Hello,

We hire out small racing quadcopters to clubs and halls. Visitors fly them through gates by the picture from the nose camera, and crash them all day. We need our own 2 inch FPV racing quadcopter, 3,000 a year, at no more than 95 euros ex works without the battery.

It may weigh 55 g without its pack, and must stow with propellers on in a tray cell of 150 x 125 x 55 mm. In bursts it should lift four times its flying weight.

Our packs are two-cell, 7.4 V, 450 to 550 mAh and 29 g, with an XT30 plug. They are 16 to 18 mm wide, 12 to 13 mm high and 65 mm long. The craft may draw 180 W at most. Packs are changed without tools and must stay in when a turn pulls them down at five times their weight.

We stock spare cameras, 14 mm wide with an M2 thread in each side, and flight boards with M2 holes on a 25.5 mm square; both must fit. Pilots set the camera anywhere from level to 35 degrees up. The nose has to guard the lens when it meets a gate post. Our radios use 2.4 GHz and our goggles analogue 5.8 GHz.

Expect 2 m falls onto concrete, and damp grass. Our staff must change a broken motor in ten minutes without soldering. Each craft also carries a numbered cloth band, 10 mm wide, that must show from above, stay on in a crash and keep clear of the propellers.

The maker is a small workshop for model aircraft and their electronics. It can't wind or balance motors, nor mould anything as thin as a propeller's tip.

Regards,
Hire fleet manager

## Design

## What the hire fleet asks of 55 grams

I budget 44.3 g without the pack; adding up the pieces gives about 48.5 g. With the 29 g pack the craft flies at 77.5 g, or 0.76 N. The load cases are:

- **Full throttle:** 1 N up at each rotor.
- **Hard turn:** 5 x 0.029 kg x 9.81 = 1.4 N down on the battery's holder, taken as 1.5 N.
- **Fall from 2 m:** 0.0775 x 9.81 x 2 = 1.5 J, at any corner.

## Five choices that fix the layout

| Choice | Taken | Alternative | Why it loses |
|---|---|---|---|
| Propellers | open | a ring round each | four nylon rings, 54 mm bore, 1.2 mm wall, 10 mm high, add 9.4 g: 58 g in all |
| Rotor places | 76 mm across, 56 mm fore and aft | a square of the same diagonal | leaves 15 mm between the discs; the nose needs 19.6 mm over its camera screws |
| Frame | carbon sheet below, phenolic sheet above | phenolic sheet for both, or moulded nylon | phenolic is cheaper, but an arm of it takes up 24 mJ of a fall against 76 mJ for carbon; nylon (2.5 GPa) sags 1.1 mm at full thrust against 0.05 mm |
| Electronics | one board | flight board above a drive board | 5 mm more height puts the rear nut at 12.9 mm, through the top plate, whose underside is at 11.3 mm there |
| Pack | slung below | on top | takes the place of the numbered band |

Heights count from the deck, the bottom plate's upper face. The 51.8 mm propellers pass each other with 4.2 mm to spare, and clear the camera screws by 2.4 mm.

## Lift from bought motors

The shop can't wind motors or mould 0.3 mm blade tips, so it buys both. A 1003 motor of 10,000 rpm per volt gives 60 / (2π x 10,000) = 0.95 mN m per ampere.

| Each rotor | Needed for four times the weight | Available |
|---|---|---|
| Thrust | 0.76 N | about 1 N in bursts |
| Torque | about 4.3 mN m | 5.7 mN m peak at 6 A, 2.9 mN m continuous |

The burst thrust follows from 5.7 mN m at 48,000 rpm, or 29 W. If half of that reaches the air, thrust is (2 x 1.2 x 0.00212 x 14.3²)^(1/3) = 1.0 N. Continuous torque holds only about 2.7 times the weight.

Thrust passes from the shaft through a clip and washer to the lower bearing, then by three M1.4 screws into the arm. The arm is 5.2 x 2 mm and its root lies 31 mm from the motor's axis: 1 N x 31 mm / 3.5 mm³ = 9 MPa, against roughly 500 MPa for the carbon laminate. Braces 2.2 mm wide tie the front arms to the nose.

## A nose that takes the gate

Two aluminium cheeks hold the camera and run back as rails to two posts. A single moulded hood would be cheaper, but its threads would wear as staff take it off and on. The milled cheeks are the dear choice here.

Pocket floors 14 mm apart clamp the camera by its own two screws. The pocket's wall stops it at level, and a brow under the nylon crest stops the lens at 40 degrees. The camera weighs 2 g, so even with all of that at the lens face it turns with only 0.17 N mm. Clamping at 20 N a side, with friction of 0.15 at 2 mm radius, holds 12 N mm. In that worst case a crash at over some 70 times the camera's weight would still turn it, so drop tests must show whether it needs a tighter clamp.

The foot screws stand in the plate's front corners, with about 1 mm of laminate beside them. A 1.5 mm pin in each cheek therefore takes a crash's shear: it has less play in the plate than the screws have.

Upside down, the crest and the video antenna touch first. Both stand 27 mm above the deck, the propellers 14 mm. A soft hoop behind the crest carries the band through an opening 13.6 mm wide.

## Gripping packs of different sizes

The soft cage is 17 mm wide inside, so an 18 mm pack stretches each side by 0.5 mm. Ribs keep the pack 13 mm or less from the floor and off the screw heads. Two sprung lips, 11.5 mm above the floor, press on the lowest packs. The pack slides in from the front.

A head-on crash could throw it out the same way, so a soft strap crosses its front, with a foot hooked behind each front brace. Pressing down a foot's tab frees it by hand. The strap crosses the pack 10.3 mm below the middle of the brace, so a thrown pack turns the feet the same way as a press on their tabs. At 100 times the pack's weight, or 28 N, each foot bends with 14 N x 10.3 mm / 2.25 mm³ = 64 MPa, against some 30 MPa for TPU. Unless the strap's grip on the pack helps, the feet give way below 47 times the weight: they must be stouter.

## Pieces and how they are made

| Piece | Material | Process | What that asks of the shape |
|---|---|---|---|
| Bottom plate | carbon fibre laminate, 2 mm | routed, tongue's edges sanded round, upper face and tongue varnished | inside corners of 0.8 mm radius or more |
| Top plate | phenolic laminate, 1.5 mm | routed | inside corners of 0.8 mm radius or more |
| Cheeks | aluminium 7075-T6 | milled, tapped, anodised | milling from two sides, holes from above and below |
| Crest | PA6 | injection moulded | 1 degree of draft on the fins |
| Hoop, tail mount, battery cage, strap | TPU | injection moulded | snaps with ramps; slides for the cage and the strap |
| Cage bush | aluminium 6061-T6 | turned | finished in one chucking |
| Board | FR4 | etched, placed, reflowed, varnished | |
| Board pad | foam | die-cut | flat outline |

At 3,000 a year the moulds should pay for themselves against printing, which quotes must show. Motors, propellers, camera, antennas, plugs and screws are bought.

## Wires that survive a motor change

The board is turned 45 degrees so that its sides face the arms. It rides on silicone grommets that shield the gyro from vibration. Each motor's three leads end in a keyed plug at its edge. At the 12 A limit a lead carries 12 / 4 x √(2/3) = 2.45 A with the bridges fully on; the plug is rated at 2.5 A. At part throttle the bridges trade voltage for current and the lead carries more, so the board must limit that current too, which isn't in the model yet.

The battery pair is tied to a tongue at the tail, to keep a pull on the plug off the solder. Both antennas rise above the aluminium rails at the tail. Camera and antenna leads lie in loops that let the canopy rise 35 mm while connected.

## Order of assembly and service

1. Screw the cage to the plate; its four screws then stand as studs.
2. Fit motors, foam pad, board and motor plugs, then the battery lead, capacitor and tie.
3. Build the canopy: tail mount and antennas in the top plate, cheeks closed round plate and camera, then crest and hoop.
4. Connect its leads, set it on its pins and drive four M2 screws from below.
5. Press on the propellers and hook on the strap from below.

A motor comes off with three screws and a plug.

## Check against the brief

| Target | Verdict |
|---|---|
| 55 g | Met by the tally as drawn: 48.5 g, though over my 44.3 g budget. The longer cheeks, stouter strap feet, fuse and sleeve named below, and any larger plugs, higher rails or stouter arms, add to it: to be weighed again |
| 150 x 125 x 55 mm | Met: 128 x 108 x 46 mm |
| Four times flying weight | To be tested; about 5.3 worked out, in 2 s bursts |
| 180 W | Met by two limits in the board, 24 A and 178 W, whichever comes first. At the pack's rated voltage they agree: 24 A x 7.4 V = 178 W. A freshly charged pack starts at 8.4 V and would give 202 W at 24 A, so the second limit holds it to 178 / 8.4 = 21.2 A. How closely the board keeps to them is to be tested |
| Pack sizes, no tools | Met; the widest stretch the cage, and the strap unhooks by hand |
| Pack held at five times its weight | Met: 1.5 N x 17 mm / 8 / 0.72 mm³ = 4.4 MPa in the cage's floor, against some 30 MPa for TPU, even if one of its two bars takes it all |
| Stocked camera and boards | Met on width, threads and hole pattern; either has to be soldered in |
| Tilt 0 to 35 degrees | Met: 0 to 40 |
| Lens guarded | Met against a flat upright post in level flight, by 0.9 mm at the worst tilt; a round post under some 25 mm can reach in between the cheeks and touch it. Missed when the craft is pitched over: at the ends of tilt the lens edge stands about 1 mm proud of the sloping nose. The cheeks must reach further forward, past the lens at every tilt and pitch; how far, the thinnest gate post decides, at some cost in view, so pilots must check that the picture stays wide enough. A post thinner than the 9.6 mm between the cheeks still gets in |
| Radio and video bands | Met; range to be tested |
| 2 m falls, damp grass | Falls: missed by the sum, as the arms break. A phenolic arm would take up 0.5 x 11 N x 4.4 mm = 24 mJ of the 1.5 J, which is why the bottom plate is carbon, at a higher price. Even at 500 MPa and 60 GPa, its arm takes up only 0.5 x 56 N x 2.7 mm = 76 mJ, so drop tests must size the arms and show that bouncing and tumbling carry off the rest. Damp grass: to be tested; of the electronics, only the board is varnished |
| Motor change | No soldering: met. Ten minutes: to be tested |
| Numbered band | In view from above: met, as nothing stands over the hoop. Hoop staying on in a crash, and loose ends near the propellers: to be tested |
| 95 euros | Not costed: quotes and the shop's hours must be added up before release; a phenolic top plate, one board and moulded soft parts serve it, the carbon bottom plate and the strap's mould work against it |

Weak spots, all still open:

- The carbon plate conducts. Two ears of the foam pad lie under the capacitor's joints, and varnish covers the plate's upper face and its tongue, where the battery leads are tied. Leads that chafe through their own insulation and the varnish can still short, so they need a sleeve at the tie.
- The rails keep only 0.9 mm above and 0.7 mm below the top plate's slots; if they crack there in drop tests, they must be made higher.
- Bursts put 4.9 A through plugs rated at 2.5 A: they must be larger, or their maker must allow it for 2 s.
- The board sheds an estimated 7 W and depends on the propellers' wash, so it mustn't run long on a bench. To spare fingers after a landing, the flight computer keeps the video transmitter and the drives' controllers off while the motors stand and the gyro's own sensor reads over 50 °C. A pilot who lands hot must wait for his picture, and how hot the parts round the gyro get is to be tested.
- There is no fuse, so nothing cuts off a short in the battery lead or the board's supply: a fuse that carries 24 A for 2 s has to go into that lead, close to its plug.
- A head-on crash can still throw the pack out, as the strap's feet are too weak by the sum above. How hard it throws the pack against its strap isn't known; crash tests have to confirm the size of the strap and its stouter feet.
- At a steady 12 A, a 450 mAh pack lasts 0.45 / 12 x 60 = 2.3 minutes. The fleet's manager has to say whether that is enough.

The model that follows has neither the longer cheeks, nor the stouter strap feet, nor arms sized by drop tests. All three hold up its release, as do the costing, the missing limit on the motor leads' current, the weak spots above and the tests of the strap, the power limit and the board's heat.

design.py (build123d, millimetres) builds the pieces and their assembly, and ends with product, the parts list, where each made piece names the folder of its shop programs. Its other words: bodies: what moves as one, the first standing still; joins: how the copies of a body hold; joints: a tree, each at 0 in the pose drawn; holds_by: the pair that keeps a setting, or hand, or load; stops: copies that meet at the end of a range; cables: drawn only; order: each copy with the way it comes from, and how far; show: about six seconds of the product at work; in_place: wound, tied or threaded where it sits; yearly: how many are made in a year; spec: the ratings, loads, sizes and flows of such a product; drives: what moves each axis; tools: tool points with their payload; balances: it walks, flies, swims or balances. Part 1 of 2:

FILE: design.py
"""2 inch FPV racing quadcopter. Nose toward -y, the craft's left toward +x; heights count from the deck, the top of the bottom plate."""
import math

from build123d import *


# Bottom plate
PLATE_T = 2
MOTOR_X, MOTOR_Y = 38, 28
ARM_W, BRACE_W = 5.2, 2.6
PAD = [(-7, ARM_W / 2, 3), (-3, 5, 2.5), (3.4, 3.6, 3), (6.9, 0, 2.2)]  # half a motor pad: along the arm, across it, corner radius
BODY_HALF = 8.6
NOSE_Y, BRACE_Y = -39.1, -23.5
EAR_X = 23  # point of the ears under the side board screws
TAIL_HALF, TAIL_Y = 11.5, 26.5  # 2.5 diameters of plate round the posts' screws
TONGUE_HALF, TONGUE_Y = 4.5, 33  # tongue that the battery lead is tied to
BARB_HALF, BARB_Y = 6.4, 31  # the tongue's head keeps the tie on when the lead is pulled
CENTRE_WINDOW = 8  # half diagonal
NOSE_WINDOW = (7, 11, -29.5)  # width, length, middle
TAIL_WINDOW = (7, 3.4, 12)  # width, length, middle on each side of the centre
M2_CLEAR, M16_CLEAR, M14_CLEAR = 2.2, 1.8, 1.6
CLIP_RELIEF = 3.4
PIN_X, PIN_Y, PIN_D, PIN_L, PIN_HOLE = 6.2, -29.5, 1.5, 4, 1.6  # a pin in each cheek's foot locates the canopy and takes a crash's shear off the foot screws

# Cheeks and top plate
CHEEK_IN, CHEEK_OUT = 4.8, 8.3
CHEEK_MID = (CHEEK_IN + CHEEK_OUT) / 2
CHEEK_CHAMFER = 0.6
FOOT_FRONT, FOOT_REAR, FOOT_SCREW_Y = -38.8, -27, -37
KNEE, BROW, NAPE = (-41.2, 9.2), (-35, 21.7), (-27, 9.5)
SLOPE = 8.5  # the rails fall toward the tail
RAIL_H, RAIL_IN = 3.2, 6.5  # inner face
NECK_S, RAIL_END_S = 11.5, 60  # along the rail, from the brow
THIN_S = (18, 55)  # where the rail is thinned from inside
POST_Y, POST_H = 21.5, 9
POST_AF, POST_STUD, POST_TAP, POST_BOSS = 3, 3, 4, 2.75
PIVOT_BORE = 2.1
LOWER_WINDOW = [(-30.8, 7.9), (-38, 8.3), (-35.2, 2.7), (-32.3, 2.7)]  # front edge leans round the foot screw's thread
UPPER_WINDOW = [(-27.2, 16.1), (-32.6, 16.1), (-32.6, 13.5), (-28.2, 13.5)]
CUTTER_R = 0.8  # inside corners
FOOT_TAP, FOOT_DRILL = 3.6, 4.25
CREST_SCREW_X, CREST_SCREW_S = 6.2, (2.2, 7.6)
CREST_TAP, CREST_DRILL = 2.8, 3.4
TOP_T, TOP_DROP, TOP_PLAY = 1.5, 0.95, 0.1  # top plate between the rails, with its play on each side
FRONT_TAB_S, REAR_TAB_S, TAB_L = 13.8, 44, 3.2
TAB_PLAY = 0.05  # glue line round each tab
TOP_WINDOWS = [(25, 7, 10), (36, 7, 7)]  # middle, width, length

# Crest, hoop and tail mount
CREST_T, CREST_EAR_T, CREST_L, CREST_WIDE_L = 1.8, 0.8, 24.5, 10.5
CREST_HALF, CREST_NOSE_HALF = 7.9, 4.2
FIN_T, FIN_PITCH = 1.2, 3.3
RAMP = [(4.6, CREST_T), (8, 6.9), (23.5, CREST_T)]
CREST_RIB_H = 6.4
BROW_L, BROW_PLAY = 2.4, 0.25
DRAFT = 1
HOOP_Y, HOOP_L, HOOP_TOP = -6.4, 4, 21.8
HOOP_WALL, HOOP_IN, HOOP_BAR = 1.3, 6.8, 1.1
HOOP_HOOK, HOOK_RAMP, HOOK_PLAY = 0.8, 1.4, 0.05  # ramped hooks under the rails
TOE_T, TOE_L, TOE_LAND, TOE_NOTCH = 1.2, 2.2, 0.9, 6  # a ramped toe inside each rail keeps the leg from spreading; it stands in a notch of the top plate
SQUEEZE = 0.2  # of the soft mouldings on what they grip
WHIP_S, WHIP_D, WHIP_L, WHIP_TOP = 53.3, 2.3, 15, 13.4
WHIP_BORE, WHIP_RING, WHIP_GRIP = 2.4, 2, 2  # free bore in the fin; bore of the ring under it, and the length that it grips
DORSAL = [(0, 2.1, 11), (3.5, 2.1, 10), (6.5, 2, 8.2), (9.3, 1.85, 5.6), (11.3, 1.75, 3)]  # height, radius round the whip, reach of the leading edge
DORSAL_NOSE, DORSAL_RAKE = 0.5, 35
STEM_S, STEM_LEAN, STEM_D, STEM_L = 63.2, 23, 2.2, 10.4  # stem of the receiver's T dipole
HOLSTER_D, HOLSTER_SPAN = 4.2, (-1.6, 3.4)  # closed sleeve round the stem, and its ends along the stem
HOLSTER_BORE = (STEM_D - 1.5 * SQUEEZE, STEM_D)  # its flats grip the stem, and let two cores draw straight up and down
HEEL_T, HEEL_H, HEEL_HOOK = 1.2, 0.8, 0.6  # web that props the sleeve on the top plate's end and hooks under it
MOUNT_SLOT = (3.4, 8, 52)  # width, length and middle of the slot for the tail mount's foot
MOUNT_LIP, MOUNT_RAMP, MOUNT_STRIP = 0.3, 25, 1.4  # barb round the solid foot and the angle of its lead-in; strip to the sleeve
COAX_D, CRIMP_W = 0.8, 1.2
DIPOLE_HALF, DIPOLE_D, DIPOLE_TIP = 10.5, 1, 2.2

# Battery cage: a two-cell pack, 16 to 18 wide, 12 to 13 high and 65 long, goes in from the front; two sprung lips press it on the floor, and the widest also stretches the posts
CAGE_W, CAGE_H, CAGE_FRONT, CAGE_REAR = 19.4, 17, -10, 7
CAGE_WALL, CAGE_POST, CAGE_SILL = 1.2, 3, 2
FLARE, FLARE_L = 0.8, 2.5  # lead-in on the front posts
PACK_H, RIB_X, RIB_W, RIB_RAMP, RIB_END = 13, 3.8, 1.4, 6, 26  # two ribs run back past the posts' screws and keep the pack off their heads
LIP_GAP, LIP_X, LIP_T, LIP_RAMP = 11.5, 6.1, 1.1, (-5, 1)  # the free lips' height over the floor, their tips' place across, their thickness and lead-in
EYE_D = 7.4  # the roof hangs on all four board screws
BUSH_D, BUSH_L, FLANGE_D, FLANGE_T, SINK_D = 4.8, CAGE_WALL - SQUEEZE, 6, 0.4, 4.5  # a countersunk bush in each eye takes the screw's force and sinks its head
DECK = CAGE_H + PLATE_T

# Pack strap: it crosses the pack's front, and a foot at each end hooks up behind a front brace
STRAP_X, STRAP_T, STRAP_H = 10.6, 1.5, 4  # inner face of the legs, thickness, height across the pack
STRAP_Y, STRAP_Z = -39.2, -11.3  # inner face and middle height of the part across the pack
STRAP_FOOT = [(-18.7, -4), (-12.7, -4), (-12.7, -PLATE_T), (-18.7, -PLATE_T), (-18.7, 1.4), (-21.7, 1.4), (-22.9, 0.3), (-22.9, 0), (-21.7, 0), (-21.7, -PLATE_T), (-25, -PLATE_T)]  # finger tab, foot with a ramped lip over the brace, rest under the brace

# Camera: "nano" size, 14 wide with an M2 thread in each side; the threads' brass inserts are drawn as part of the holder
PIVOT, TILT, TILT_MAX = (-30.6, 11.3), 25, 40
CAMERA_W, HOLDER_H, HOLDER_T, CAMERA_TAP = 14, 8.6, 5, 3.2
LENS_D, LENS_FRONT, LENS_HEAD, LENS_NECK = 9.2, 8.5, 3.5, 7
GLASS_D, BEZEL_D, BEZEL_SINK, RETAINER_H = 5.4, 6.8, 0.9, 0.3  # the glass lies in a conical bezel, behind a retaining ring
SENSOR_W, SENSOR_H, SENSOR_T = 13.6, 13, 1
CAMERA_LEAD = (3.6, 2.5, 2.5)  # place across, length and height of the lead's connector on the sensor board

# Motor 1003, bought wound, wired and balanced
BELL_D, RING_Z, RING_H, RING_BORE, RING_EDGE = 13.5, 2.8, 4.8, 12.1, 0.3  # the bore shares the room between ring and magnets
RIM_D, RIM_H, RIM_BORE = 12.7, 0.9, 11.4  # seat of the cap in the flux ring
BOSS_D, CONE_Z, SEAT_Z = 4.6, 8.9, 9.5
CAP_UNDER, CAP_FLAT_D, CAP_NECK_D = 7.7, 8.2, 2.3  # the neck bears on the upper bearing's inner ring
SPOKES, SPOKE_W, VENT_R = 4, 1.4, (2.9, 5.5)
MAGNETS, MAGNET_ARC, MAGNET_BORE, MAGNET_H = 12, 25, 10.3, 3.4
COMB_H = 0.6  # teeth on the cap's rim space the magnets
TEETH, STATOR_D, STACK, STATOR_Z = 9, 10, 3, 3.4
YOKE_D, TOOTH_W, SHOE_T, SLOT_OPEN, COIL_T = 6, 0.9, 0.4, 0.7, 0.6
TUBE_D, TUBE_TOP, COLLAR_D, COLLAR_H, TUBE_BORE = 5, 7.2, 5.6, 0.4, 3.4
LUG_T, LUG_R, BOLT_R, BASE_WAIST = 1.5, 1.4, 3.3, 5.8  # three M1.4 on a 6.6 circle
BEARING_BORE, BEARING_D, BEARING_W, RACE_D = 1.5, 4, 2, 2.3  # 681X
BEARING_SEAT, BEARING_Z = BEARING_D - 0.01, (0.2, TUBE_TOP - BEARING_W)
SHAFT_D, SHAFT_END, SHAFT_TOP, SHAFT_LEAD = 1.5, -1.4, 13.9, 0.5
CLIP_D, CLIP_T, GROOVE_D = 3, 0.3, 1.2  # DIN 6799 size 1.2
GROOVE_W, END_PLAY = 0.34, 0.02
WASHER_D, WASHER_T = 2.2, 0.25
WASHER_Z = BEARING_Z[0] - WASHER_T
GROOVE_Z = WASHER_Z - CLIP_T - END_PLAY
PRESS, CAP_PRESS, GLUE = 0.02, 0.008, 0.04  # on the diameter
BREAK = 0.15

# Propeller, bought by its size code 2023: three blades, 52 across, 58 pitch
BLADES, PROP_PITCH, ROOT_ANGLE = 3, 58, 37
HUB_D, HUB_H, HUB_BORE = 9, 4.7, SHAFT_D - 0.01  # pressed on the motor's standard 1.5 shaft
T_MOUNT, T_MOUNT_D = 5, 2  # spare holes for motors with a T mount
BLADE = [(3, 4.9, 4.05, 1.1), (7, 5.5, 4.45, 0.85), (11, 6.9, 4.8, 0.7), (15, 7.2, 4.75, 0.6), (19, 6.5, 4.4, 0.55),
         (23, 4.8, 3.95, 0.45), (25, 3.2, 3.6, 0.35), (25.9, 1.5, 3.3, 0.3)]  # radius, chord, height of the leading edge, thickness
CAMBER = 0.05
AEROFOIL = [(0, 0.3), (0.25, 0.65), (0.5, 0.9), (0.7, 1), (0.88, 0.8), (1, 0.35)]  # share of the chord from the trailing edge, and of the thickness
ROTORS = [("rear right", -MOTOR_X, MOTOR_Y, 1, 147), ("front right", -MOTOR_X, -MOTOR_Y, -1, -31), ("front left", MOTOR_X, -MOTOR_Y, 1, -9), ("rear left", MOTOR_X, MOTOR_Y, -1, 25)]  # name, x, y, 1 if anticlockwise, heading of a blade

# Board: M2 on the 25.5 square of whoop boards, turned 45 degrees
BOARD_W, BOARD_T, BOARD_Z, BOARD_HOLES, BOARD_TURN = 32, 1, 3.8, 25.5, 45
GROMMET_HOLE, GROMMET_D, GROMMET_TOP = 3, 4.5, 0.6  # as squeezed between its nuts
PAD_W, PAD_WINDOW, PAD_T, PAD_R = 20, 12, 2.5, 2  # foam that insulates the board's parts from the plate, should a knock press them down
PAD_EAR = (4, 8)  # width and length of its ears under the capacitor's joints
STACK_R = BOARD_HOLES / math.sqrt(2)
SOCKET_W, SOCKET_L, SOCKET_H, SOCKET_WALL, SOCKET_DEPTH, PIN_PITCH, PIN_BACK = 5.5, 5.5, 3.4, 0.5, 3, 1.25, 4.45  # 1.25 mm wire-to-board series
SOCKET_OFF, PLUG_OUT = 4.5, 1
SOCKETS = [(-SOCKET_OFF, BOARD_W / 2, 0), (-BOARD_W / 2, SOCKET_OFF, 90), (SOCKET_OFF, -BOARD_W / 2, 180), (BOARD_W / 2, -SOCKET_OFF, 270)]  # mouth on the board and its turn, in the order of ROTORS
BATTERY_PADS = [(7.4, 12.5), (12.5, 7.4)]  # plus, minus
CAN_PADS = [(7.2, 14.2), (14.2, 7.2)]  # the capacitor's holes in those pads
CAMERA_PADS = [(-8.5, -9.6), (-7.1, -9.6), (-5.7, -9.6)]  # 5 V, ground, video
BEAD_L, BEAD_W, BEAD_H = 4.6, 1.6, 1.8  # silicone round the camera's wires
COAX_SOCKETS = [(-13, -6), (13, 3.2)]  # video, receiver
# Service loops let the canopy stand 35 above its place with all leads on: places and headings
COAX_LOOPS = [[((-7.6, -2, 7.2), (0, 1, 0)), ((-4, 2.2, 7.2), (1, 0, 0)), ((-0.5, -1.3, 7.4), (0, -1, 0.05)), ((-4, -4.8, 8), (-1, 0, 0.1)), ((-7.2, -1, 8.4), (0, 1, 0)), ((-3.5, 7.5, 8.5), (0.6, 1, 0)), ((0, 14.3, 8.5), (0, 1, 0))],
              [((7.6, -0.5, 7.2), (0, -1, 0)), ((4.3, -4, 7.2), (-1, 0, 0)), ((1, -0.5, 7.3), (0, 1, 0)), ((2, 9, 7.9), (0.15, 1, 0.05)), ((2.7, 17, 8.4), (0, 1, 0)), ((1.7, 20.8, 7.3), (-0.5, 1, -0.45))]]
CAMERA_LOOP = [((4.9, -18, 9.3), (0.25, 1, -0.05)), ((5.5, 0.5, 9.2), (0, 1, 0)), ((2.7, 3.3, 9.2), (-1, 0, 0)), ((-0.1, 0.5, 9.2), (0, -1, 0))]
UFL_W, UFL_D, UFL_H, UFL_TOP, UFL_TAIL = 2.6, 2, 1.25, 2, 3.2

# Battery lead
XT30_W, XT30_T, XT30_L, XT30_PITCH, XT30_PIN, XT30_MOUTH, XT30_CUP = 10.2, 5.2, 10, 5, 2, 6, 3.5  # XT30 male: minus at its rounded end, plus at its square one
PLUG_AT, PLUG_BACK, PLUG_WIDE = (-3.2, 27, -11.8), (0.6, 0.8, -0.1), (0.6, -0.35, 0.75)
CAN_D, CAN_L, SLEEVE_L, SLEEVE_T = 5, 11, 2.3, 0.25
CAN_AT, CAN_UP = (13, 26.3, -17.2), (-0.45, 0.3, 0.85)
LEAD_D, CAP_LEAD_D, PHASE_D, SIGNAL_D = 1.8, 0.9, 0.8, 0.6
LEAD_Z, TWIST, TWIST_R, TWIST_Z = 2.35, 600, 0.5, 1.3  # motor leads: where they leave the windings; their twist along the arm
LEAD_LOOPS = [[((0.5, 44, 1), (0.65, 0.6, -0.45)), ((6, 46.5, -10.5), (0.1, -0.6, -0.8))],
              [((10.5, 48, 0.5), (0.6, 0.5, -0.7)), ((13.5, 47.5, -7.5), (0, -0.5, -0.8))]]  # battery leads behind the tail: places and headings
TIE_Y, TIE_W, TIE_T, TIE_HEAD = 28.8, 2.5, 1, (3.6, 4.7, 5)

# Screws: thread, head diameter, head height, key
M2, M16, M14 = (2, 3.5, 1.1, 1.3), (1.6, 2.8, 0.9, 0.9), (1.4, 2.5, 0.6, 0.9)
NUT_AF, NUT_H, LOCK_NUT_H = 4, 1.6, 2.5
BOARD_SCREW_L = 12  # countersunk; two pitches stand out of the lock nut
SPRING_WASHER = (M2_CLEAR, 4, 0.4)  # bore, outside and height as squeezed; it keeps the camera clamped and locks the screw

RAIL = Location((0, *BROW), (-SLOPE, 0, 0))  # y along the rails, z = 0 on their top
CAMERA = Location((0, *PIVOT), (-TILT, 0, 0))
BOARD = Location((0, 0, BOARD_Z), (0, 0, BOARD_TURN))
STEM = Location((0, STEM_S, -TOP_DROP - TOP_T), (-STEM_LEAN, 0, 0))  # on the rails
STACK_SCREWS = [(0, -STACK_R), (0, STACK_R), (STACK_R, 0), (-STACK_R, 0)]
MOTORS = [Location((x, y, 0), (0, 0, math.degrees(math.atan2(y, x)))) for _, x, y, _, _ in ROTORS]  # x points out along the arm


def on_rail(s, h=0):
    """y and z of the point s along the rails and h above their top."""
    p = (RAIL * Pos(0, s, h)).position
    return p.Y, p.Z


def on_camera(ahead, up, tilt):
    """y and z of a point of the camera at that tilt."""
    p = Vector(0, -ahead, up).rotate(Axis.X, -tilt)
    return PIVOT[0] + p.Y, PIVOT[1] + p.Z


def on_arm(along, across, side):
    """x and y of a point beside the left motor of that side: -1 front, 1 rear; across counts away from the middle of the craft."""
    a = math.atan2(MOTOR_Y, MOTOR_X)
    return MOTOR_X + along * math.cos(a) - across * math.sin(a), side * (MOTOR_Y + along * math.sin(a) + across * math.cos(a))


def rounded(corners, plane=Plane.XY):
    """A sketch through corners (x, y, radius)."""
    with BuildSketch(plane, mode=Mode.PRIVATE) as sketch:
        with BuildLine():
            Polyline([c[:2] for c in corners], close=True)
        make_face()
        for x, y, r in corners:
            if r:
                fillet(sketch.vertices().sort_by_distance((x, y, 0))[0], r)
    return sketch.sketch


def turned(profile):
    """A sketch through points (radius, z), to revolve about z."""
    return rounded([(r, z, 0) for r, z in profile], Plane.XZ)


def both_sides(half):
    return half + [(-x, y, r) for x, y, r in reversed(half) if x]


def make_bottom_plate():
    def arm_edge(x, across, side):
        a = math.atan2(MOTOR_Y, MOTOR_X)
        return x, side * (x * math.tan(a) + across / math.cos(a))

    def pad(side):
        return [(*on_arm(a, b, side), r) for a, b, r in PAD[:-1]] + [(*on_arm(a, -b, side), r) for a, b, r in reversed(PAD)]

    front, waist = pad(-1)[1:], STACK_R - M2[1]
    half = [(BODY_HALF, NOSE_Y, 1.5), (BODY_HALF, BRACE_Y, 2.5), *front, (*arm_edge(waist, -ARM_W / 2, -1), 3), (EAR_X, 0, 3.2), (*arm_edge(waist, -ARM_W / 2, 1), 3), *reversed(pad(1)),
            (*arm_edge(TAIL_HALF, ARM_W / 2, 1), 2.5), (TAIL_HALF, TAIL_Y, 4), (TONGUE_HALF, TAIL_Y, CUTTER_R), (TONGUE_HALF, BARB_Y, CUTTER_R), (BARB_HALF, BARB_Y, CUTTER_R), (BARB_HALF, TONGUE_Y, CUTTER_R)]
    brace = (front[0][1] - BRACE_Y) / (front[0][0] - BODY_HALF)
    root = BODY_HALF - 1
    apex = root + (arm_edge(root, ARM_W / 2, -1)[1] - BRACE_Y - BRACE_W) / (MOTOR_Y / MOTOR_X + brace)
    gap = [(*arm_edge(root, ARM_W / 2, -1), 1.5), (root, BRACE_Y + BRACE_W, 1.5), (*arm_edge(apex, ARM_W / 2, -1), 1)]  # between front arm and brace
    with BuildPart() as plate:
        extrude(rounded(both_sides(half)), PLATE_T, dir=(0, 0, -1))
        for side in (1, -1):
            extrude(rounded([(side * x, y, r) for x, y, r in gap]), PLATE_T, dir=(0, 0, -1), mode=Mode.SUBTRACT)
        with BuildSketch():
            RectangleRounded(CENTRE_WINDOW * math.sqrt(2), CENTRE_WINDOW * math.sqrt(2), 2, rotation=45)
            with Locations((0, NOSE_WINDOW[2])):
                RectangleRounded(*NOSE_WINDOW[:2], 2)
            with Locations((0, TAIL_WINDOW[2]), (0, -TAIL_WINDOW[2])):
                SlotOverall(*TAIL_WINDOW[:2])
        extrude(amount=-PLATE_T, mode=Mode.SUBTRACT)
        with Locations(*STACK_SCREWS, *[(side * CHEEK_MID, y) for side in (1, -1) for y in (FOOT_SCREW_Y, POST_Y)]):
            Hole(M2_CLEAR / 2)
        with Locations((PIN_X, PIN_Y), (-PIN_X, PIN_Y)):
            Hole(PIN_HOLE / 2)
        with Locations(*MOTORS):
            Hole(CLIP_RELIEF / 2)
            with PolarLocations(BOLT_R, 3):
                Hole(M14_CLEAR / 2)
    return plate.part


def cheek_outline():
    boss = POST_Y - POST_BOSS
    return [(FOOT_FRONT, 0, 0), (*KNEE, 0), (*BROW, 0), (*on_rail(RAIL_END_S), 0), (on_rail(RAIL_END_S)[0], POST_H, 0), (boss, POST_H, 0),
            (*on_rail(THIN_S[1] - 3, -RAIL_H), 3), (*on_rail(NECK_S, -RAIL_H), CUTTER_R), (*NAPE, 5), (FOOT_REAR, 0, 0)]


def camera_pocket():
    """The room that the camera swings in: its floor is clamped on the lens holder, which its upright wall stops at 0 degrees"""
    stop, roof = PIVOT[0] - HOLDER_T / 2, PIVOT[1] + SENSOR_H / 2 + 0.4
    neck = on_rail(NECK_S, -RAIL_H)
    return [(stop, PIVOT[1] + 1, 0), (stop, PIVOT[1] + HOLDER_H / 2 + 0.6, 1), (stop + 2.5, roof, 1), (neck[0] - 2.6, roof, 1), (neck[0] + 1.6, neck[1] - 0.8, 0),
            (neck[0] + 1.6, LOWER_WINDOW[2][1], 0), (*LOWER_WINDOW[2], CUTTER_R), (*LOWER_WINDOW[1], CUTTER_R), (stop - 3, PIVOT[1] - 1, CUTTER_R)]


def rail_relief():
    return [(*on_rail(s, h), 0) for s, h in ((THIN_S[0], RAIL_H), (THIN_S[1], RAIL_H), (THIN_S[1], -2 * RAIL_H), (THIN_S[0], -2 * RAIL_H))]


def tab_slot(s):
    """The slot's round ends meet the tab's corners."""
    height = TOP_T + 2 * TAB_PLAY
    with BuildSketch(mode=Mode.PRIVATE) as slot:
        with Locations(on_rail(s, -TOP_DROP - TOP_T / 2)):
            SlotCenterToCenter(TAB_L + TAB_PLAY - math.sqrt(height**2 - TOP_T**2), height, rotation=-SLOPE)
    return slot.sketch


def make_left_cheek():
    inner, outer = Plane.YZ.offset(CHEEK_IN), Plane.YZ.offset(CHEEK_OUT)
    thick = CHEEK_OUT - CHEEK_IN
    with BuildPart() as cheek:
        extrude(rounded(cheek_outline(), inner), thick, dir=(1, 0, 0))
        rim = cheek.faces().sort_by(Axis.X)[-1].edges()
        corners = [Vector(CHEEK_OUT, *c[:2]) for c in cheek_outline()[:5]]
        chamfer([rim.sort_by_distance((a + b) / 2)[0] for a, b in zip(corners, corners[1:])], CHEEK_CHAMFER)
        extrude(rounded(camera_pocket(), inner), CAMERA_W / 2 - CHEEK_IN, dir=(1, 0, 0), mode=Mode.SUBTRACT)
        extrude(rounded(rail_relief(), inner), RAIL_IN - CHEEK_IN, dir=(1, 0, 0), mode=Mode.SUBTRACT)
        for window in (LOWER_WINDOW, UPPER_WINDOW):
            extrude(rounded([(y, z, CUTTER_R) for y, z in window], inner), thick, dir=(1, 0, 0), mode=Mode.SUBTRACT)
        for s in (FRONT_TAB_S, REAR_TAB_S):
            extrude(inner * tab_slot(s), thick, dir=(1, 0, 0), mode=Mode.SUBTRACT)
        with Locations(outer * Pos(*PIVOT)):
            Hole(PIVOT_BORE / 2, thick)
        with Locations(Location((CHEEK_MID, POST_Y, POST_H))):
            Cylinder(M2[0] / 2, 2 * RAIL_H, align=(Align.CENTER, Align.CENTER, Align.MIN), mode=Mode.SUBTRACT)
        with Locations(Location((PIN_X, PIN_Y, 0), (180, 0, 0))):
            Hole(PIN_D / 2, PIN_L / 2)
        blind = [(Location((CHEEK_MID, FOOT_SCREW_Y, 0), (180, 0, 0)), M2[0], 0.4, FOOT_TAP, FOOT_DRILL)]
        blind += [(RAIL * Pos(CREST_SCREW_X, s), M16[0], 0.35, CREST_TAP, CREST_DRILL) for s in CREST_SCREW_S]
        for place, d, pitch, tapped, drilled in blind:
            with Locations(place):
                CounterBoreHole((d - pitch) / 2, d / 2, tapped, drilled)
    return cheek.part


def make_right_cheek():
    with BuildPart() as cheek:
        add(mirror(make_left_cheek(), Plane.YZ, mode=Mode.PRIVATE))
    return cheek.part


def make_top_plate():
    narrow, wide, r = CHEEK_IN - TOP_PLAY, RAIL_IN - TOP_PLAY, CUTTER_R

    def tab(s, root, tip):
        """A tab, with a relief for the cutter's radius at each side of its root."""
        a, b, deep = s - TAB_L / 2, s + TAB_L / 2, root - r - 0.1
        return [(root, a - 2.5 * r, 0), (deep, a - 2.5 * r, r), (deep, a, r), (tip, a, 0), (tip, b, 0), (deep, b, r), (deep, b + 2.5 * r, r), (root, b + 2.5 * r, 0)]

    notch = [(x, HOOP_S + end * TOE_NOTCH / 2, radius) for end in (-1, 1) for x, radius in ((wide, 0), (RAIL_IN - TOE_T, r))[::-end]]
    half = [(CHEEK_OUT - CHEEK_CHAMFER, FRONT_TAB_S - TAB_L / 2, 0), (CHEEK_OUT - CHEEK_CHAMFER, FRONT_TAB_S + TAB_L / 2, 0), (narrow - r, FRONT_TAB_S + TAB_L / 2, r), (narrow - r, THIN_S[0], r),
            (wide, THIN_S[0] + 2.5, 2), *notch, *tab(REAR_TAB_S, wide, CHEEK_OUT - CHEEK_CHAMFER), (wide, THIN_S[1] - 3, 2), (narrow, THIN_S[1] - 1, 2), (narrow, RAIL_END_S, 1.5)]
    with BuildPart() as plate:
        extrude(rounded(both_sides(half)), TOP_T, dir=(0, 0, -1))
        with BuildSketch():
            for s, w, l in TOP_WINDOWS:
                with Locations((0, s)):
                    RectangleRounded(w, l, 2)
            with Locations((0, MOUNT_SLOT[2])):
                RectangleRounded(*MOUNT_SLOT[:2], r)
        extrude(amount=-TOP_T, mode=Mode.SUBTRACT)
    return plate.part


def make_post():
    with BuildPart() as post:
        with BuildSketch():
            RegularPolygon(POST_AF / 2, 6, major_radius=False, rotation=30)
        extrude(amount=POST_H)
        with Locations((0, 0, POST_H)):
            Cylinder(M2[0] / 2, POST_STUD, align=(Align.CENTER, Align.CENTER, Align.MIN))
        with Locations(Rot(180, 0, 0)):
            Hole(M2[0] / 2, POST_TAP)
    return post.part


def make_pin():
    with BuildPart() as pin:
        Cylinder((PIN_D + PRESS) / 2, PIN_L)
        chamfer(pin.edges().filter_by(GeomType.CIRCLE), BREAK)
        Hole(PIN_D * 0.3)
        Box(PIN_D, BREAK, PIN_L, align=(Align.MIN, Align.CENTER, Align.CENTER), mode=Mode.SUBTRACT)
    return pin.part


def brow_depth():
    """How far the brow hangs under the crest, to stop the lens at the end of its tilt."""
    return -(RAIL.inverse() * Pos(0, *on_camera(LENS_FRONT, LENS_D / 2, TILT_MAX))).position.Z


def make_crest():
    front, ear_end = 0.3, sum(CREST_SCREW_S) / 2
    tail = FIN_PITCH + FIN_T / 2 + 0.2
    lean = math.tan(math.radians(DRAFT))
    with BuildPart() as crest:
        extrude(rounded(both_sides([(CREST_HALF, front, 1.5), (CREST_HALF, CREST_WIDE_L, 3), (tail, CREST_L - 6, 5), (tail, CREST_L, 0.5)])), CREST_T, dir=(0, 0, 1))
        for side in (1, -1):
            ear = [(CREST_NOSE_HALF, -1, 0), (CREST_HALF + 1, -1, 0), (CREST_HALF + 1, ear_end, 0), (CREST_NOSE_HALF, ear_end, 1.5)]
            extrude(rounded([(side * x, y, r) for x, y, r in ear], Plane.XY.offset(CREST_EAR_T)), CREST_T, dir=(0, 0, 1), mode=Mode.SUBTRACT)
        (front_s, _), (apex_s, apex_h), (rear_s, _) = RAMP
        for x in (-FIN_PITCH, 0, FIN_PITCH):
            with BuildSketch(Plane.XY.offset(CREST_T)):
                with Locations((x, (front_s + rear_s) / 2)):
                    Rectangle(FIN_T, rear_s - front_s)
            with BuildSketch(Plane.XY.offset(apex_h)):
                with Locations((x, apex_s + 0.2)):
                    Rectangle(FIN_T - 2 * lean * (apex_h - CREST_T), 0.8)
            loft(ruled=True)
        with BuildSketch(Plane.XY.offset(CREST_T)):
            with Locations((0, apex_s - 0.3)):
                Rectangle(2 * FIN_PITCH, 2)
        with BuildSketch(Plane.XY.offset(CREST_RIB_H)):
            with Locations((0, apex_s + 0.2)):
                Rectangle(2 * FIN_PITCH, 0.8)
        loft(ruled=True)
        with Locations((0, front + BROW_L / 2, 0)):
            Box(2 * (CHEEK_IN - BROW_PLAY), BROW_L, brow_depth(), align=(Align.CENTER, Align.CENTER, Align.MAX))
        with Locations(*[(side * CREST_SCREW_X, s) for side in (1, -1) for s in CREST_SCREW_S]):
            Hole(M16_CLEAR / 2)
    return crest.part


HOOP_S = (HOOP_Y - BROW[0]) / math.cos(math.radians(SLOPE))
HOOP_H = (HOOP_TOP - on_rail(HOOP_S)[1]) * math.cos(math.radians(SLOPE))


def make_hoop():
    out, hook, catch, toe = CHEEK_OUT + HOOP_WALL, CHEEK_OUT - HOOP_HOOK, -RAIL_H - HOOK_PLAY, RAIL_IN + SQUEEZE / 2
    foot = catch - SQUEEZE - HOOK_RAMP
    half = [(out, HOOP_H, 0.8), (out, foot, 0.4), (CHEEK_OUT + SQUEEZE, foot, 0), (hook, catch - SQUEEZE, 0), (hook, catch, 0), (CHEEK_OUT, catch, 0), (CHEEK_OUT, -CHEEK_CHAMFER, 0), (CHEEK_OUT - CHEEK_CHAMFER, 0, 0),
            (toe, 0, 0), (toe, -TOE_LAND, 0), (toe - HOOP_HOOK, -TOE_L, 0), (toe - TOE_T, -TOE_L, 0), (toe - TOE_T, 0.4, 0.5), (HOOP_IN, 1.4, 1), (HOOP_IN, HOOP_H - HOOP_BAR, 0.5)]
    with BuildPart() as hoop:
        extrude(rounded(both_sides(half), Plane.XZ), HOOP_L, both=True)
        Box(3 * out, HOOP_L, 6 * HOOP_H, rotation=(SLOPE, 0, 0), mode=Mode.INTERSECT)  # its faces stand upright on the sloping rails
    return hoop.part


def make_tail_mount():
    width, length, middle = MOUNT_SLOT
    low, high = HOLSTER_SPAN
    seat, under = -TOP_DROP, -TOP_DROP - TOP_T
    with BuildPart() as mount:
        for h, r, reach in DORSAL:
            run = reach - DORSAL_NOSE
            a = math.asin((r - DORSAL_NOSE) / run)
            with BuildSketch(Plane.XY.offset(seat + h)):
                with BuildLine():
                    back = ThreePointArc((r * math.cos(a), WHIP_S - r * math.sin(a)), (0, WHIP_S + r), (-r * math.cos(a), WHIP_S - r * math.sin(a)))
                    nose = ThreePointArc((-DORSAL_NOSE * math.cos(a), WHIP_S - run - DORSAL_NOSE * math.sin(a)), (0, WHIP_S - reach), (DORSAL_NOSE * math.cos(a), WHIP_S - run - DORSAL_NOSE * math.sin(a)))
                    Line(back @ 1, nose @ 0)
                    Line(nose @ 1, back @ 0)
                make_face()
        loft()
        split(bisect_by=Plane((0, WHIP_S - DORSAL[-1][2] + 1, seat + DORSAL[-1][0]), z_dir=Vector(0, 0, 1).rotate(Axis.X, -DORSAL_RAKE)), keep=Keep.BOTTOM)
        with Locations((0, (WHIP_S + STEM_S) / 2, seat)):
            Box(width, STEM_S - WHIP_S, MOUNT_STRIP, align=(Align.CENTER, Align.CENTER, Align.MIN))
        with Locations(STEM * Pos(0, 0, low)):
            Cylinder(HOLSTER_D / 2, high - low, align=(Align.CENTER, Align.CENTER, Align.MIN))
        heel = [(RAIL_END_S, seat), (RAIL_END_S, under), (RAIL_END_S - HEEL_HOOK, under), (RAIL_END_S, under - HEEL_H), (STEM_S, under - HEEL_H), (STEM_S, seat)]
        extrude(rounded([(s, h, 0) for s, h in heel], Plane.YZ), HEEL_T / 2, both=True)
        with BuildSketch(Plane.XY.offset(under)):
            with Locations((0, middle)):
                RectangleRounded(width, length, CUTTER_R)
        extrude(amount=TOP_T)
        with BuildSketch(Plane.XY.offset(under)):
            with Locations((0, middle)):
                RectangleRounded(width + 2 * MOUNT_LIP, length + 2 * MOUNT_LIP, CUTTER_R + MOUNT_LIP)
        extrude(amount=-1, taper=MOUNT_RAMP)
        with Locations((0, WHIP_S, WHIP_TOP)):
            CounterBoreHole(WHIP_RING / 2, WHIP_BORE / 2, WHIP_L - WHIP_GRIP)
        with Locations(STEM):
            Box(*HOLSTER_BORE, 4 * high, mode=Mode.SUBTRACT)
    return mount.part


def cage_mouth():
    """The room that flares the front posts."""
    half = [(CAGE_W / 2 - CAGE_WALL + FLARE, CAGE_FRONT, 0), (CAGE_W / 2 - CAGE_WALL, CAGE_FRONT + FLARE_L, 0)]
    with BuildPart(mode=Mode.PRIVATE) as mouth:
        extrude(rounded(both_sides(half), Plane.XY.offset(-CAGE_WALL)), CAGE_H - 2 * CAGE_WALL, dir=(0, 0, -1))
    return mouth.part


def cage_lip(side):
    """A leaf that leans in from the roof's corner, and folds up beside its rib under the pack."""
    low = CAGE_WALL + LIP_GAP - CAGE_H
    root, tip = Vector(side * (CAGE_W / 2 - CAGE_WALL - 0.2), 0.2 - CAGE_WALL), Vector(side * LIP_X, low + LIP_T / 2)
    ramp = [(LIP_RAMP[0], -CAGE_WALL, 0), (LIP_RAMP[1], low - 0.1, 0), (CAGE_REAR, low - 0.1, 0), (CAGE_REAR, -CAGE_WALL, 0)]
    with BuildPart(mode=Mode.PRIVATE) as lip:
        with BuildSketch(Plane.XZ):
            SlotCenterPoint((root + tip) / 2, tip, LIP_T)
        extrude(amount=CAGE_REAR - CAGE_FRONT, both=True)
        extrude(rounded(ramp, Plane.YZ), CAGE_W, both=True, mode=Mode.INTERSECT)
    return lip.part


def make_battery_cage():
    middle, length, ribs = (CAGE_FRONT + CAGE_REAR) / 2, CAGE_REAR - CAGE_FRONT, RIB_X + RIB_W / 2
    roof = [(EYE_D / 2, -STACK_R, 0), (EYE_D / 2, CAGE_FRONT, 1.5), (CAGE_W / 2, CAGE_FRONT, 0), (STACK_R + 1.8, -3, 0), (STACK_R + 1.8, 3, 0), (CAGE_W / 2, CAGE_REAR, 0), (ribs, CAGE_REAR + 4, 3), (ribs, RIB_END, 0)]
    with BuildPart() as cage:
        with BuildSketch(Plane.XZ.offset(-middle)):
            with Locations((0, -CAGE_H / 2)):
                RectangleRounded(CAGE_W, CAGE_H, 0.6)
                RectangleRounded(CAGE_W - 2 * CAGE_WALL, CAGE_H - 2 * CAGE_WALL, 0.3, mode=Mode.SUBTRACT)
        extrude(amount=length / 2, both=True)
        with BuildSketch(Plane.YZ):
            with Locations((middle, -CAGE_H / 2)):
                RectangleRounded(length - 2 * CAGE_POST, CAGE_H - 2 * CAGE_SILL, 0.5)
        extrude(amount=CAGE_W, both=True, mode=Mode.SUBTRACT)
        add(cage_mouth(), mode=Mode.SUBTRACT)
        with BuildSketch():
            add(rounded(both_sides(roof)))
            with Locations(*STACK_SCREWS):
                Circle(EYE_D / 2)
        extrude(amount=-CAGE_WALL)
        with BuildSketch(Plane.XY.offset(-CAGE_H / 2)):
            with Locations((0, middle)):
                RectangleRounded(CAGE_W - 2 * CAGE_SILL, length - 2 * CAGE_POST, 0.5)
        extrude(amount=-CAGE_H, mode=Mode.SUBTRACT)
        with BuildSketch():
            with Locations((0, middle)):
                RectangleRounded(2 * RIB_X - RIB_W, length - 2 * CAGE_POST, 0.5)
        extrude(amount=-CAGE_WALL, mode=Mode.SUBTRACT)
        low = CAGE_WALL + PACK_H - CAGE_H
        rib = [(CAGE_FRONT, -CAGE_WALL, 0), (CAGE_FRONT + RIB_RAMP, low, 3), (RIB_END, low, 1), (RIB_END, -CAGE_WALL, 0)]
        for side in (1, -1):
            extrude(rounded(rib, Plane.YZ.offset(side * RIB_X)), RIB_W / 2, both=True)
            add(cage_lip(side))
        with Locations(*STACK_SCREWS):
            Hole(BUSH_D / 2)
    return cage.part


def make_pack_strap():
    front = STRAP_Y - STRAP_T
    leg = [*STRAP_FOOT, (front, STRAP_Z + STRAP_H / 2), (front, STRAP_Z - STRAP_H / 2)]
    with BuildPart() as strap:
        with Locations((0, front, STRAP_Z)):
            Box(2 * (STRAP_X + STRAP_T), STRAP_T, STRAP_H, align=(Align.CENTER, Align.MIN, Align.CENTER))
        for side in (1, -1):
            extrude(rounded([(y, z, 0) for y, z in leg], Plane.YZ.offset(side * (STRAP_X + STRAP_T / 2))), STRAP_T / 2, both=True)
    return strap.part


def make_cage_bush():
    bore, face = M2_CLEAR / 2, -BUSH_L - FLANGE_T
    with BuildPart() as bush:
        revolve(turned([(bore, 0), (BUSH_D / 2 - BREAK, 0), (BUSH_D / 2, -BREAK), (BUSH_D / 2, -BUSH_L), (FLANGE_D / 2, -BUSH_L), (FLANGE_D / 2, face + BREAK), (FLANGE_D / 2 - BREAK, face),
                        (SINK_D / 2, face), (bore, face + SINK_D / 2 - bore)]), Axis.Z)
    return bush.part


def blade_line(row, hand):
    """Trailing edge, middle and leading edge of the blade's mean line at one radius, as (y, z)."""
    r, chord, lead_z, _ = row
    a = min(math.atan(PROP_PITCH / (2 * math.pi * r)), math.radians(ROOT_ANGLE))
    y, drop = hand * chord * math.cos(a) / 2, chord * math.sin(a)
    return (-y, lead_z - drop), (0, lead_z - drop / 2 + CAMBER * chord), (y, lead_z)


def make_propeller(hand):
    with BuildPart(mode=Mode.PRIVATE) as blade:
        for row in BLADE:
            trail, mid, lead = blade_line(row, hand)
            steep = math.dist(trail, lead) / abs(lead[0] - trail[0])
            with BuildSketch(Plane.YZ.offset(row[0])):
                with BuildLine():
                    mean = Spline(trail, mid, lead, mode=Mode.PRIVATE)
                    top, bottom = (Spline([mean @ t + Vector(0, k * share * steep * row[3] / 2) for t, share in AEROFOIL]) for k in (1, -1))
                    for end in (0, 1):
                        Line(top @ end, bottom @ end)
                make_face()
        loft()
    with BuildPart() as propeller:
        Cone(HUB_D / 2, HUB_D / 2 - HUB_H * math.tan(math.radians(DRAFT)), HUB_H, align=(Align.CENTER, Align.CENTER, Align.MIN))
        with PolarLocations(0, BLADES):
            add(blade.part)
        with Locations((0, T_MOUNT / 2), (0, -T_MOUNT / 2)):
            Hole(T_MOUNT_D / 2)
        with Locations(Rot(180, 0, 0)):
            CounterSinkHole(HUB_BORE / 2, SHAFT_D / 2 + BREAK, counter_sink_angle=60)
    return propeller.part


def make_anticlockwise_propeller():
    return make_propeller(1)


def make_clockwise_propeller():
    return make_propeller(-1)


def base_foot():
    with BuildSketch(mode=Mode.PRIVATE) as foot:
        Circle(BASE_WAIST / 2)
        with PolarLocations(BOLT_R / 2, 3):
            SlotCenterToCenter(BOLT_R, 2 * LUG_R)
        fillet([v for v in foot.vertices() if abs(math.hypot(v.X, v.Y) - BASE_WAIST / 2) < 0.01 and abs(v.Y) > 0.01], 1.1)
    return foot.sketch


def make_motor_base():
    tube, seat, bore = (TUBE_D - GLUE) / 2, BEARING_SEAT / 2, TUBE_BORE / 2
    lower, upper, collar = BEARING_Z[0] + BEARING_W, BEARING_Z[1], STATOR_Z - COLLAR_H
    with BuildPart() as base:
        extrude(base_foot(), LUG_T)
        revolve(turned([(0, LUG_T), (TUBE_D / 2, LUG_T), (TUBE_D / 2, collar), (COLLAR_D / 2, collar), (COLLAR_D / 2, STATOR_Z), (tube, STATOR_Z), (tube, TUBE_TOP - 0.1), (tube - 0.1, TUBE_TOP), (0, TUBE_TOP)]), Axis.Z)
        revolve(turned([(0, 0), (seat + BREAK, 0), (seat, BREAK), (seat, lower), (bore, lower), (bore, upper), (seat, upper), (seat, TUBE_TOP - 0.1), (seat + 0.1, TUBE_TOP), (0, TUBE_TOP)]), Axis.Z, mode=Mode.SUBTRACT)
        with PolarLocations(BOLT_R, 3):
            Cylinder(M14[0] / 2, 2 * LUG_T, mode=Mode.SUBTRACT)
    return base.part


def vent():
    """One window between two spokes of the bell's cap."""
    with BuildSketch(mode=Mode.PRIVATE) as window:
        Circle(VENT_R[1])
        Circle(VENT_R[0], mode=Mode.SUBTRACT)
        with Locations((SPOKE_W / 2, SPOKE_W / 2)):
            Rectangle(BELL_D, BELL_D, align=Align.MIN, mode=Mode.INTERSECT)
        fillet(window.vertices(), CUTTER_R)
    return window.sketch


def make_bell_cap():
    top, rim, bore, neck = RING_Z + RING_H, (RIM_D + PRESS) / 2, (SHAFT_D - CAP_PRESS) / 2, CAP_NECK_D / 2
    low, pitch = top - RIM_H, 360 / MAGNETS
    with BuildPart(mode=Mode.PRIVATE) as tooth:
        revolve(turned([(RIM_BORE / 2, low), ((RING_BORE - GLUE) / 2, low), ((RING_BORE - GLUE) / 2, low - COMB_H), (RIM_BORE / 2, low - COMB_H)]), Axis.Z, pitch - MAGNET_ARC)
    with BuildPart() as cap:
        revolve(turned([(bore, TUBE_TOP), (neck, TUBE_TOP), (neck, CAP_UNDER), (CAP_FLAT_D / 2, CAP_UNDER), (RIM_BORE / 2, low + 0.5), (RIM_BORE / 2, low), (rim - 0.1, low), (rim, low + 0.1), (rim, top),
                        (BOSS_D / 2, CONE_Z), (BOSS_D / 2, SEAT_Z), (bore, SEAT_Z)]), Axis.Z)
        for k in range(SPOKES):
            extrude(vent().rotate(Axis.Z, k * 360 / SPOKES), SEAT_Z, mode=Mode.SUBTRACT)
        with PolarLocations(0, MAGNETS, MAGNET_ARC):
            add(tooth.part)
    return cap.part


def make_flux_ring():
    top, out = RING_Z + RING_H, BELL_D / 2
    with BuildPart() as ring:
        revolve(turned([(RING_BORE / 2, RING_Z), (out - BREAK, RING_Z), (out, RING_Z + BREAK), (out, top - RING_EDGE), (out - RING_EDGE, top), (RIM_D / 2, top), (RIM_D / 2, top - RIM_H), (RING_BORE / 2, top - RIM_H)]), Axis.Z)
    return ring.part


def make_shaft():
    r, groove = SHAFT_D / 2, GROOVE_D / 2
    with BuildPart() as shaft:
        revolve(turned([(0, SHAFT_END), (r - 0.1, SHAFT_END), (r, SHAFT_END + 0.1), (r, GROOVE_Z), (groove, GROOVE_Z), (groove, GROOVE_Z + GROOVE_W), (r, GROOVE_Z + GROOVE_W),
                        (r, SHAFT_TOP - SHAFT_LEAD), (r - BREAK, SHAFT_TOP), (0, SHAFT_TOP)]), Axis.Z)
    return shaft.part


def make_magnet():
    with BuildPart() as magnet:
        low = RING_Z + RING_H - RIM_H - MAGNET_H
        revolve(turned([(MAGNET_BORE / 2, low), ((RING_BORE - GLUE) / 2, low), ((RING_BORE - GLUE) / 2, low + MAGNET_H), (MAGNET_BORE / 2, low + MAGNET_H)]), Axis.Z, MAGNET_ARC)
    return magnet.part


def make_stator():
    with BuildPart() as stator:
        with BuildSketch(Plane.XY.offset(STATOR_Z)):
            Circle(STATOR_D / 2)
            Circle(STATOR_D / 2 - SHOE_T, mode=Mode.SUBTRACT)
            with PolarLocations(STATOR_D / 2, TEETH, 180 / TEETH):
                Rectangle(4 * SHOE_T, SLOT_OPEN, mode=Mode.SUBTRACT)
            Circle(YOKE_D / 2)
            with PolarLocations(0, TEETH):
                Rectangle(STATOR_D / 2 - SHOE_T / 2, TOOTH_W, align=(Align.MIN, Align.CENTER))
            Circle(TUBE_D / 2, mode=Mode.SUBTRACT)
        extrude(amount=STACK)
    return stator.part


def make_windings():
    inner, outer, turn = YOKE_D / 2 + 0.1, STATOR_D / 2 - SHOE_T - 0.15, COIL_T + 0.2
    with BuildPart(mode=Mode.PRIVATE) as coil:
        with BuildSketch(Plane.YZ.offset(inner)):
            with Locations((0, STATOR_Z + STACK / 2)):
                RectangleRounded(TOOTH_W + 2 * COIL_T, STACK + 2 * turn, COIL_T)
                Rectangle(TOOTH_W, STACK, mode=Mode.SUBTRACT)
        extrude(amount=outer - inner)
    with BuildPart() as windings:
        with Locations((0, 0, STATOR_Z - turn - 0.1)):
            Cylinder(outer - 0.4, 0.6)  # links between the coils
            Cylinder(inner + 0.2, 0.6, mode=Mode.SUBTRACT)
        with PolarLocations(0, TEETH):
            add(coil.part)
    return windings.part


def make_ring(bore, outside, height):
    with BuildPart() as ring:
        Cylinder(outside / 2, height, align=(Align.CENTER, Align.CENTER, Align.MIN))
        Hole(bore / 2)
    return ring.part


def make_bearing_outer():
    return make_ring(RACE_D + 0.1, BEARING_D, BEARING_W)


def make_bearing_inner():
    return make_ring(BEARING_BORE, RACE_D, BEARING_W)


def make_washer():
    return make_ring(SHAFT_D + 0.05, WASHER_D, WASHER_T)


def make_camera_washer():
    return make_ring(*SPRING_WASHER)


def make_clip():
    with BuildPart() as clip:
        with BuildSketch():
            Circle(CLIP_D / 2)
            Circle(GROOVE_D / 2, mode=Mode.SUBTRACT)
            Polygon((0, -0.4), (CLIP_D, -1), (CLIP_D, 1), (0, 0.4), align=None, mode=Mode.SUBTRACT)
        extrude(amount=CLIP_T)
    return clip.part


def make_screw(size, length):
    d, head_d, head_h, key = size
    with BuildPart() as screw:
        with BuildSketch(Plane.XZ):
            with BuildLine():
                side = Polyline((key * 0.7, head_h), (0, head_h), (0, -length), (d * 0.4, -length), (d / 2, d * 0.1 - length), (d / 2, 0), (head_d / 2, 0), (head_d / 2, head_h / 4))
                RadiusArc(side @ 0, side @ 1, head_d * 0.55)
            make_face()
        revolve(axis=Axis.Z)
        with BuildSketch(Plane.XY.offset(head_h)):
            RegularPolygon(key / 2, 6, major_radius=False)
        extrude(amount=-0.7 * head_h, mode=Mode.SUBTRACT)
    return screw.part


def make_board_screw():
    d, _, _, key = M2
    with BuildPart() as screw:
        revolve(turned([(0, 0), (SINK_D / 2, 0), (d / 2, (d - SINK_D) / 2), (d / 2, d * 0.1 - BOARD_SCREW_L), (d * 0.4, -BOARD_SCREW_L), (0, -BOARD_SCREW_L)]), Axis.Z)
        with BuildSketch():
            RegularPolygon(key / 2, 6, major_radius=False)
        extrude(amount=-0.75, mode=Mode.SUBTRACT)
    return screw.part


def make_nut():
    with BuildPart() as nut:
        with BuildSketch():
            RegularPolygon(NUT_AF / 2, 6, major_radius=False)
            Circle(M2[0] / 2, mode=Mode.SUBTRACT)
        extrude(amount=NUT_H)
    return nut.part


def make_lock_nut():
    with BuildPart() as nut:
        add(make_nut())
        revolve(turned([(M2[0] / 2, NUT_H), (1.9, NUT_H), (1.6, LOCK_NUT_H), (M2[0] / 2, LOCK_NUT_H)]), Axis.Z)
    return nut.part


def make_grommet():
    r, waist, top = GROMMET_D / 2, GROMMET_HOLE / 2, BOARD_Z + BOARD_T
    with BuildPart() as grommet:
        revolve(turned([(M2[0] / 2, NUT_H), (r, NUT_H), (r, BOARD_Z), (waist, BOARD_Z), (waist, top), (r, top), (r, top + GROMMET_TOP / 2), (r - 0.3, top + GROMMET_TOP), (M2[0] / 2, top + GROMMET_TOP)]), Axis.Z)
    return grommet.part


def make_board():
    with BuildPart() as board:
        with BuildSketch():
            RectangleRounded(BOARD_W, BOARD_W, (BOARD_W - BOARD_HOLES) / 2)
            with GridLocations(BOARD_HOLES, BOARD_HOLES, 2, 2):
                Circle(GROMMET_HOLE / 2, mode=Mode.SUBTRACT)
        extrude(amount=BOARD_T)
    return board.part


def make_board_pad():
    with BuildPart() as pad:
        with BuildSketch():
            RectangleRounded(PAD_W, PAD_W, PAD_R)
            (near, far), (w, l) = CAN_PADS[0], PAD_EAR
            with Locations((near, far + w / 2)):
                Rectangle(w, l, align=(Align.CENTER, Align.MAX))
            with Locations((far + w / 2, near)):
                Rectangle(l, w, align=(Align.MAX, Align.CENTER))
            RectangleRounded(PAD_WINDOW, PAD_WINDOW, PAD_R, mode=Mode.SUBTRACT)
        extrude(amount=PAD_T)
    return pad.part


def make_strain_relief():
    with BuildPart() as bead:
        with BuildSketch():
            with Locations(CAMERA_PADS[1]):
                SlotOverall(BEAD_L, BEAD_W)
        extrude(amount=BEAD_H)
        fillet(bead.edges().group_by(Axis.Z)[-1], 0.4)
        with Locations(*CAMERA_PADS):
            Hole(SIGNAL_D / 2)
    return bead.part


def plug_section(play):
    """Across the motor plug, with the rib that keys it."""
    w, h = SOCKET_W - 2 * SOCKET_WALL - 2 * play, SOCKET_H - 2 * SOCKET_WALL - 2 * play
    with BuildSketch(Plane.XZ, mode=Mode.PRIVATE) as section:
        with Locations((0, -SOCKET_H / 2)):
            Rectangle(w, h)
            with Locations((0, -h / 2)):
                Rectangle(PIN_PITCH - 2 * play, SOCKET_WALL)
    return section.sketch


def make_motor_socket():
    with BuildPart() as socket:
        Box(SOCKET_W, SOCKET_L, SOCKET_H, align=(Align.CENTER, Align.MAX, Align.MAX))
        extrude(plug_section(0), SOCKET_DEPTH, dir=(0, -1, 0), mode=Mode.SUBTRACT)
    return socket.part


def make_motor_plug():
    with BuildPart() as plug:
        extrude(plug_section(-PRESS), SOCKET_DEPTH, dir=(0, -1, 0))
        with Locations((0, 0, -SOCKET_H / 2)):
            Box(SOCKET_W, PLUG_OUT, SOCKET_H - 2 * SOCKET_WALL, align=(Align.CENTER, Align.MIN, Align.CENTER))
    return plug.part


def make_antenna_socket():
    with BuildPart() as socket:
        Box(UFL_W, UFL_W, 0.35, align=(Align.CENTER, Align.CENTER, Align.MIN))
        Cylinder(UFL_D / 2, UFL_H, align=(Align.CENTER, Align.CENTER, Align.MIN))
    return socket.part

def make_antenna_plug():
    with BuildPart() as plug:
        with Locations((0, 0, UFL_TOP)):
            Cylinder(UFL_W / 2, UFL_TOP - 0.4, align=(Align.CENTER, Align.CENTER, Align.MAX))
            Box(UFL_TAIL, CRIMP_W, COAX_D + 0.2, align=(Align.MIN, Align.CENTER, Align.MAX))
        Cylinder(UFL_D / 2, UFL_H, align=(Align.CENTER, Align.CENTER, Align.MIN), mode=Mode.SUBTRACT)
    return plug.part


def make_video_antenna():
    with BuildPart() as whip:
        Cylinder(WHIP_D / 2, WHIP_L, align=(Align.CENTER, Align.CENTER, Align.MIN))
        fillet(whip.edges().group_by(Axis.Z)[-1], 0.6)
    return whip.part


def make_receiver_antenna():
    with BuildPart() as dipole:
        with Locations((0, 0, HOLSTER_SPAN[0])):
            Cylinder(STEM_D / 2, STEM_L + DIPOLE_D * 0.7 - HOLSTER_SPAN[0], align=(Align.CENTER, Align.CENTER, Align.MIN))
        chamfer(dipole.edges().group_by(Axis.Z)[0], 0.3)
        with Locations((0, 0, STEM_L)):
            Cylinder(DIPOLE_D / 2, 2 * DIPOLE_HALF, rotation=(0, 90, 0))
        with Locations((DIPOLE_HALF, 0, STEM_L - DIPOLE_D), (-DIPOLE_HALF, 0, STEM_L - DIPOLE_D)):
            Sphere(DIPOLE_TIP / 2)  # coiled ends
    return dipole.part


def make_lens_holder():
    with BuildPart() as holder:
        Box(CAMERA_W, HOLDER_T, HOLDER_H)
        chamfer(holder.edges().filter_by(Axis.X).group_by(Axis.Y)[0], 0.6)
        with BuildSketch(Plane.XZ):
            Circle(LENS_D / 2 - 0.4)
        extrude(amount=LENS_FRONT - LENS_HEAD - 0.6)
        with BuildSketch(Plane.XZ):
            Circle(LENS_NECK / 2)
        extrude(amount=LENS_FRONT, mode=Mode.SUBTRACT)
        with Locations(Plane.YZ.offset(CAMERA_W / 2), -Plane.YZ.offset(-CAMERA_W / 2)):
            Hole(M2[0] / 2, CAMERA_TAP)
    return holder.part


def make_lens():
    r, head, floor = LENS_D / 2, LENS_FRONT - LENS_HEAD, BEZEL_SINK - LENS_FRONT
    with BuildPart() as lens:
        revolve(rounded([(0, 0, 0), (LENS_NECK / 2, 0, 0), (LENS_NECK / 2, -head, 0), (r, -head - 0.4, 0), (r, -LENS_FRONT, 0), (r - 0.4, -LENS_FRONT, 0), (BEZEL_D / 2, floor, 0),
                         (BEZEL_D / 2 - 0.1, floor - RETAINER_H, 0), (GLASS_D / 2 + 0.2, floor - RETAINER_H, 0), (GLASS_D / 2, floor, 0), (GLASS_D / 2, floor + 1, 0), (0, floor + 1, 0)]), Axis.Y)
    return lens.part


def make_lens_glass():
    floor = BEZEL_SINK - LENS_FRONT
    with BuildPart() as glass:
        with BuildSketch():
            with BuildLine():
                side = Polyline((0, 0.1 - LENS_FRONT), (0, floor + 1), (GLASS_D / 2, floor + 1), (GLASS_D / 2, floor))
                TangentArc(side @ 0, side @ 1, tangent=(1, 0))
            make_face()
        revolve(axis=Axis.Y)
    return glass.part


def make_sensor_board():
    across, length, height = CAMERA_LEAD
    with BuildPart() as board:
        with BuildSketch(Plane.XZ.offset(-HOLDER_T / 2)):
            RectangleRounded(SENSOR_W, SENSOR_H, 1)
        extrude(amount=-SENSOR_T)
        with Locations((across, HOLDER_T / 2 + SENSOR_T, height)):
            Box(3.4, length, 2, align=(Align.CENTER, Align.MIN, Align.CENTER))
        with Locations((-2.2, HOLDER_T / 2 + SENSOR_T, -1)):
            Box(6, 0.8, 6, align=(Align.CENTER, Align.MIN, Align.CENTER))  # video processor
    return board.part


def xt30_section(inset):
    w, t = XT30_W / 2 - inset, XT30_T / 2 - inset
    return rounded([(w, -t, 0.6 * t), (w, t, 0.6 * t), (-w, t, 0.3), (-w, -t, 0.3)])  # the black lead's pin stands at +x


def make_battery_plug():
    with BuildPart() as plug:
        extrude(xt30_section(0), XT30_L, dir=(0, 0, 1))
        extrude(xt30_section(0.6), XT30_MOUTH, dir=(0, 0, 1), mode=Mode.SUBTRACT)
        with Locations((XT30_PITCH / 2, 0, XT30_L), (-XT30_PITCH / 2, 0, XT30_L)):
            Cylinder(1.5, XT30_CUP, align=(Align.CENTER, Align.CENTER, Align.MIN))  # sleeves over the solder cups
            Cylinder(XT30_PIN / 2, XT30_L, align=(Align.CENTER, Align.CENTER, Align.MAX), mode=Mode.SUBTRACT)
    return plug.part


def make_battery_pin():
    with BuildPart() as pin:
        with Locations((0, 0, XT30_L)):
            Cylinder((XT30_PIN + 2 * PRESS) / 2, XT30_L - 0.6, align=(Align.CENTER, Align.CENTER, Align.MAX))
        fillet(pin.edges().group_by(Axis.Z)[0], 0.4)
        Box(2 * XT30_PIN, 0.4, 1.4 * XT30_MOUTH, mode=Mode.SUBTRACT)
    return pin.part


def make_capacitor():
    with BuildPart() as can:
        Cylinder(CAN_D / 2, CAN_L, align=(Align.CENTER, Align.CENTER, Align.MIN))
        fillet(can.edges().group_by(Axis.Z)[0], 0.5)
    return can.part
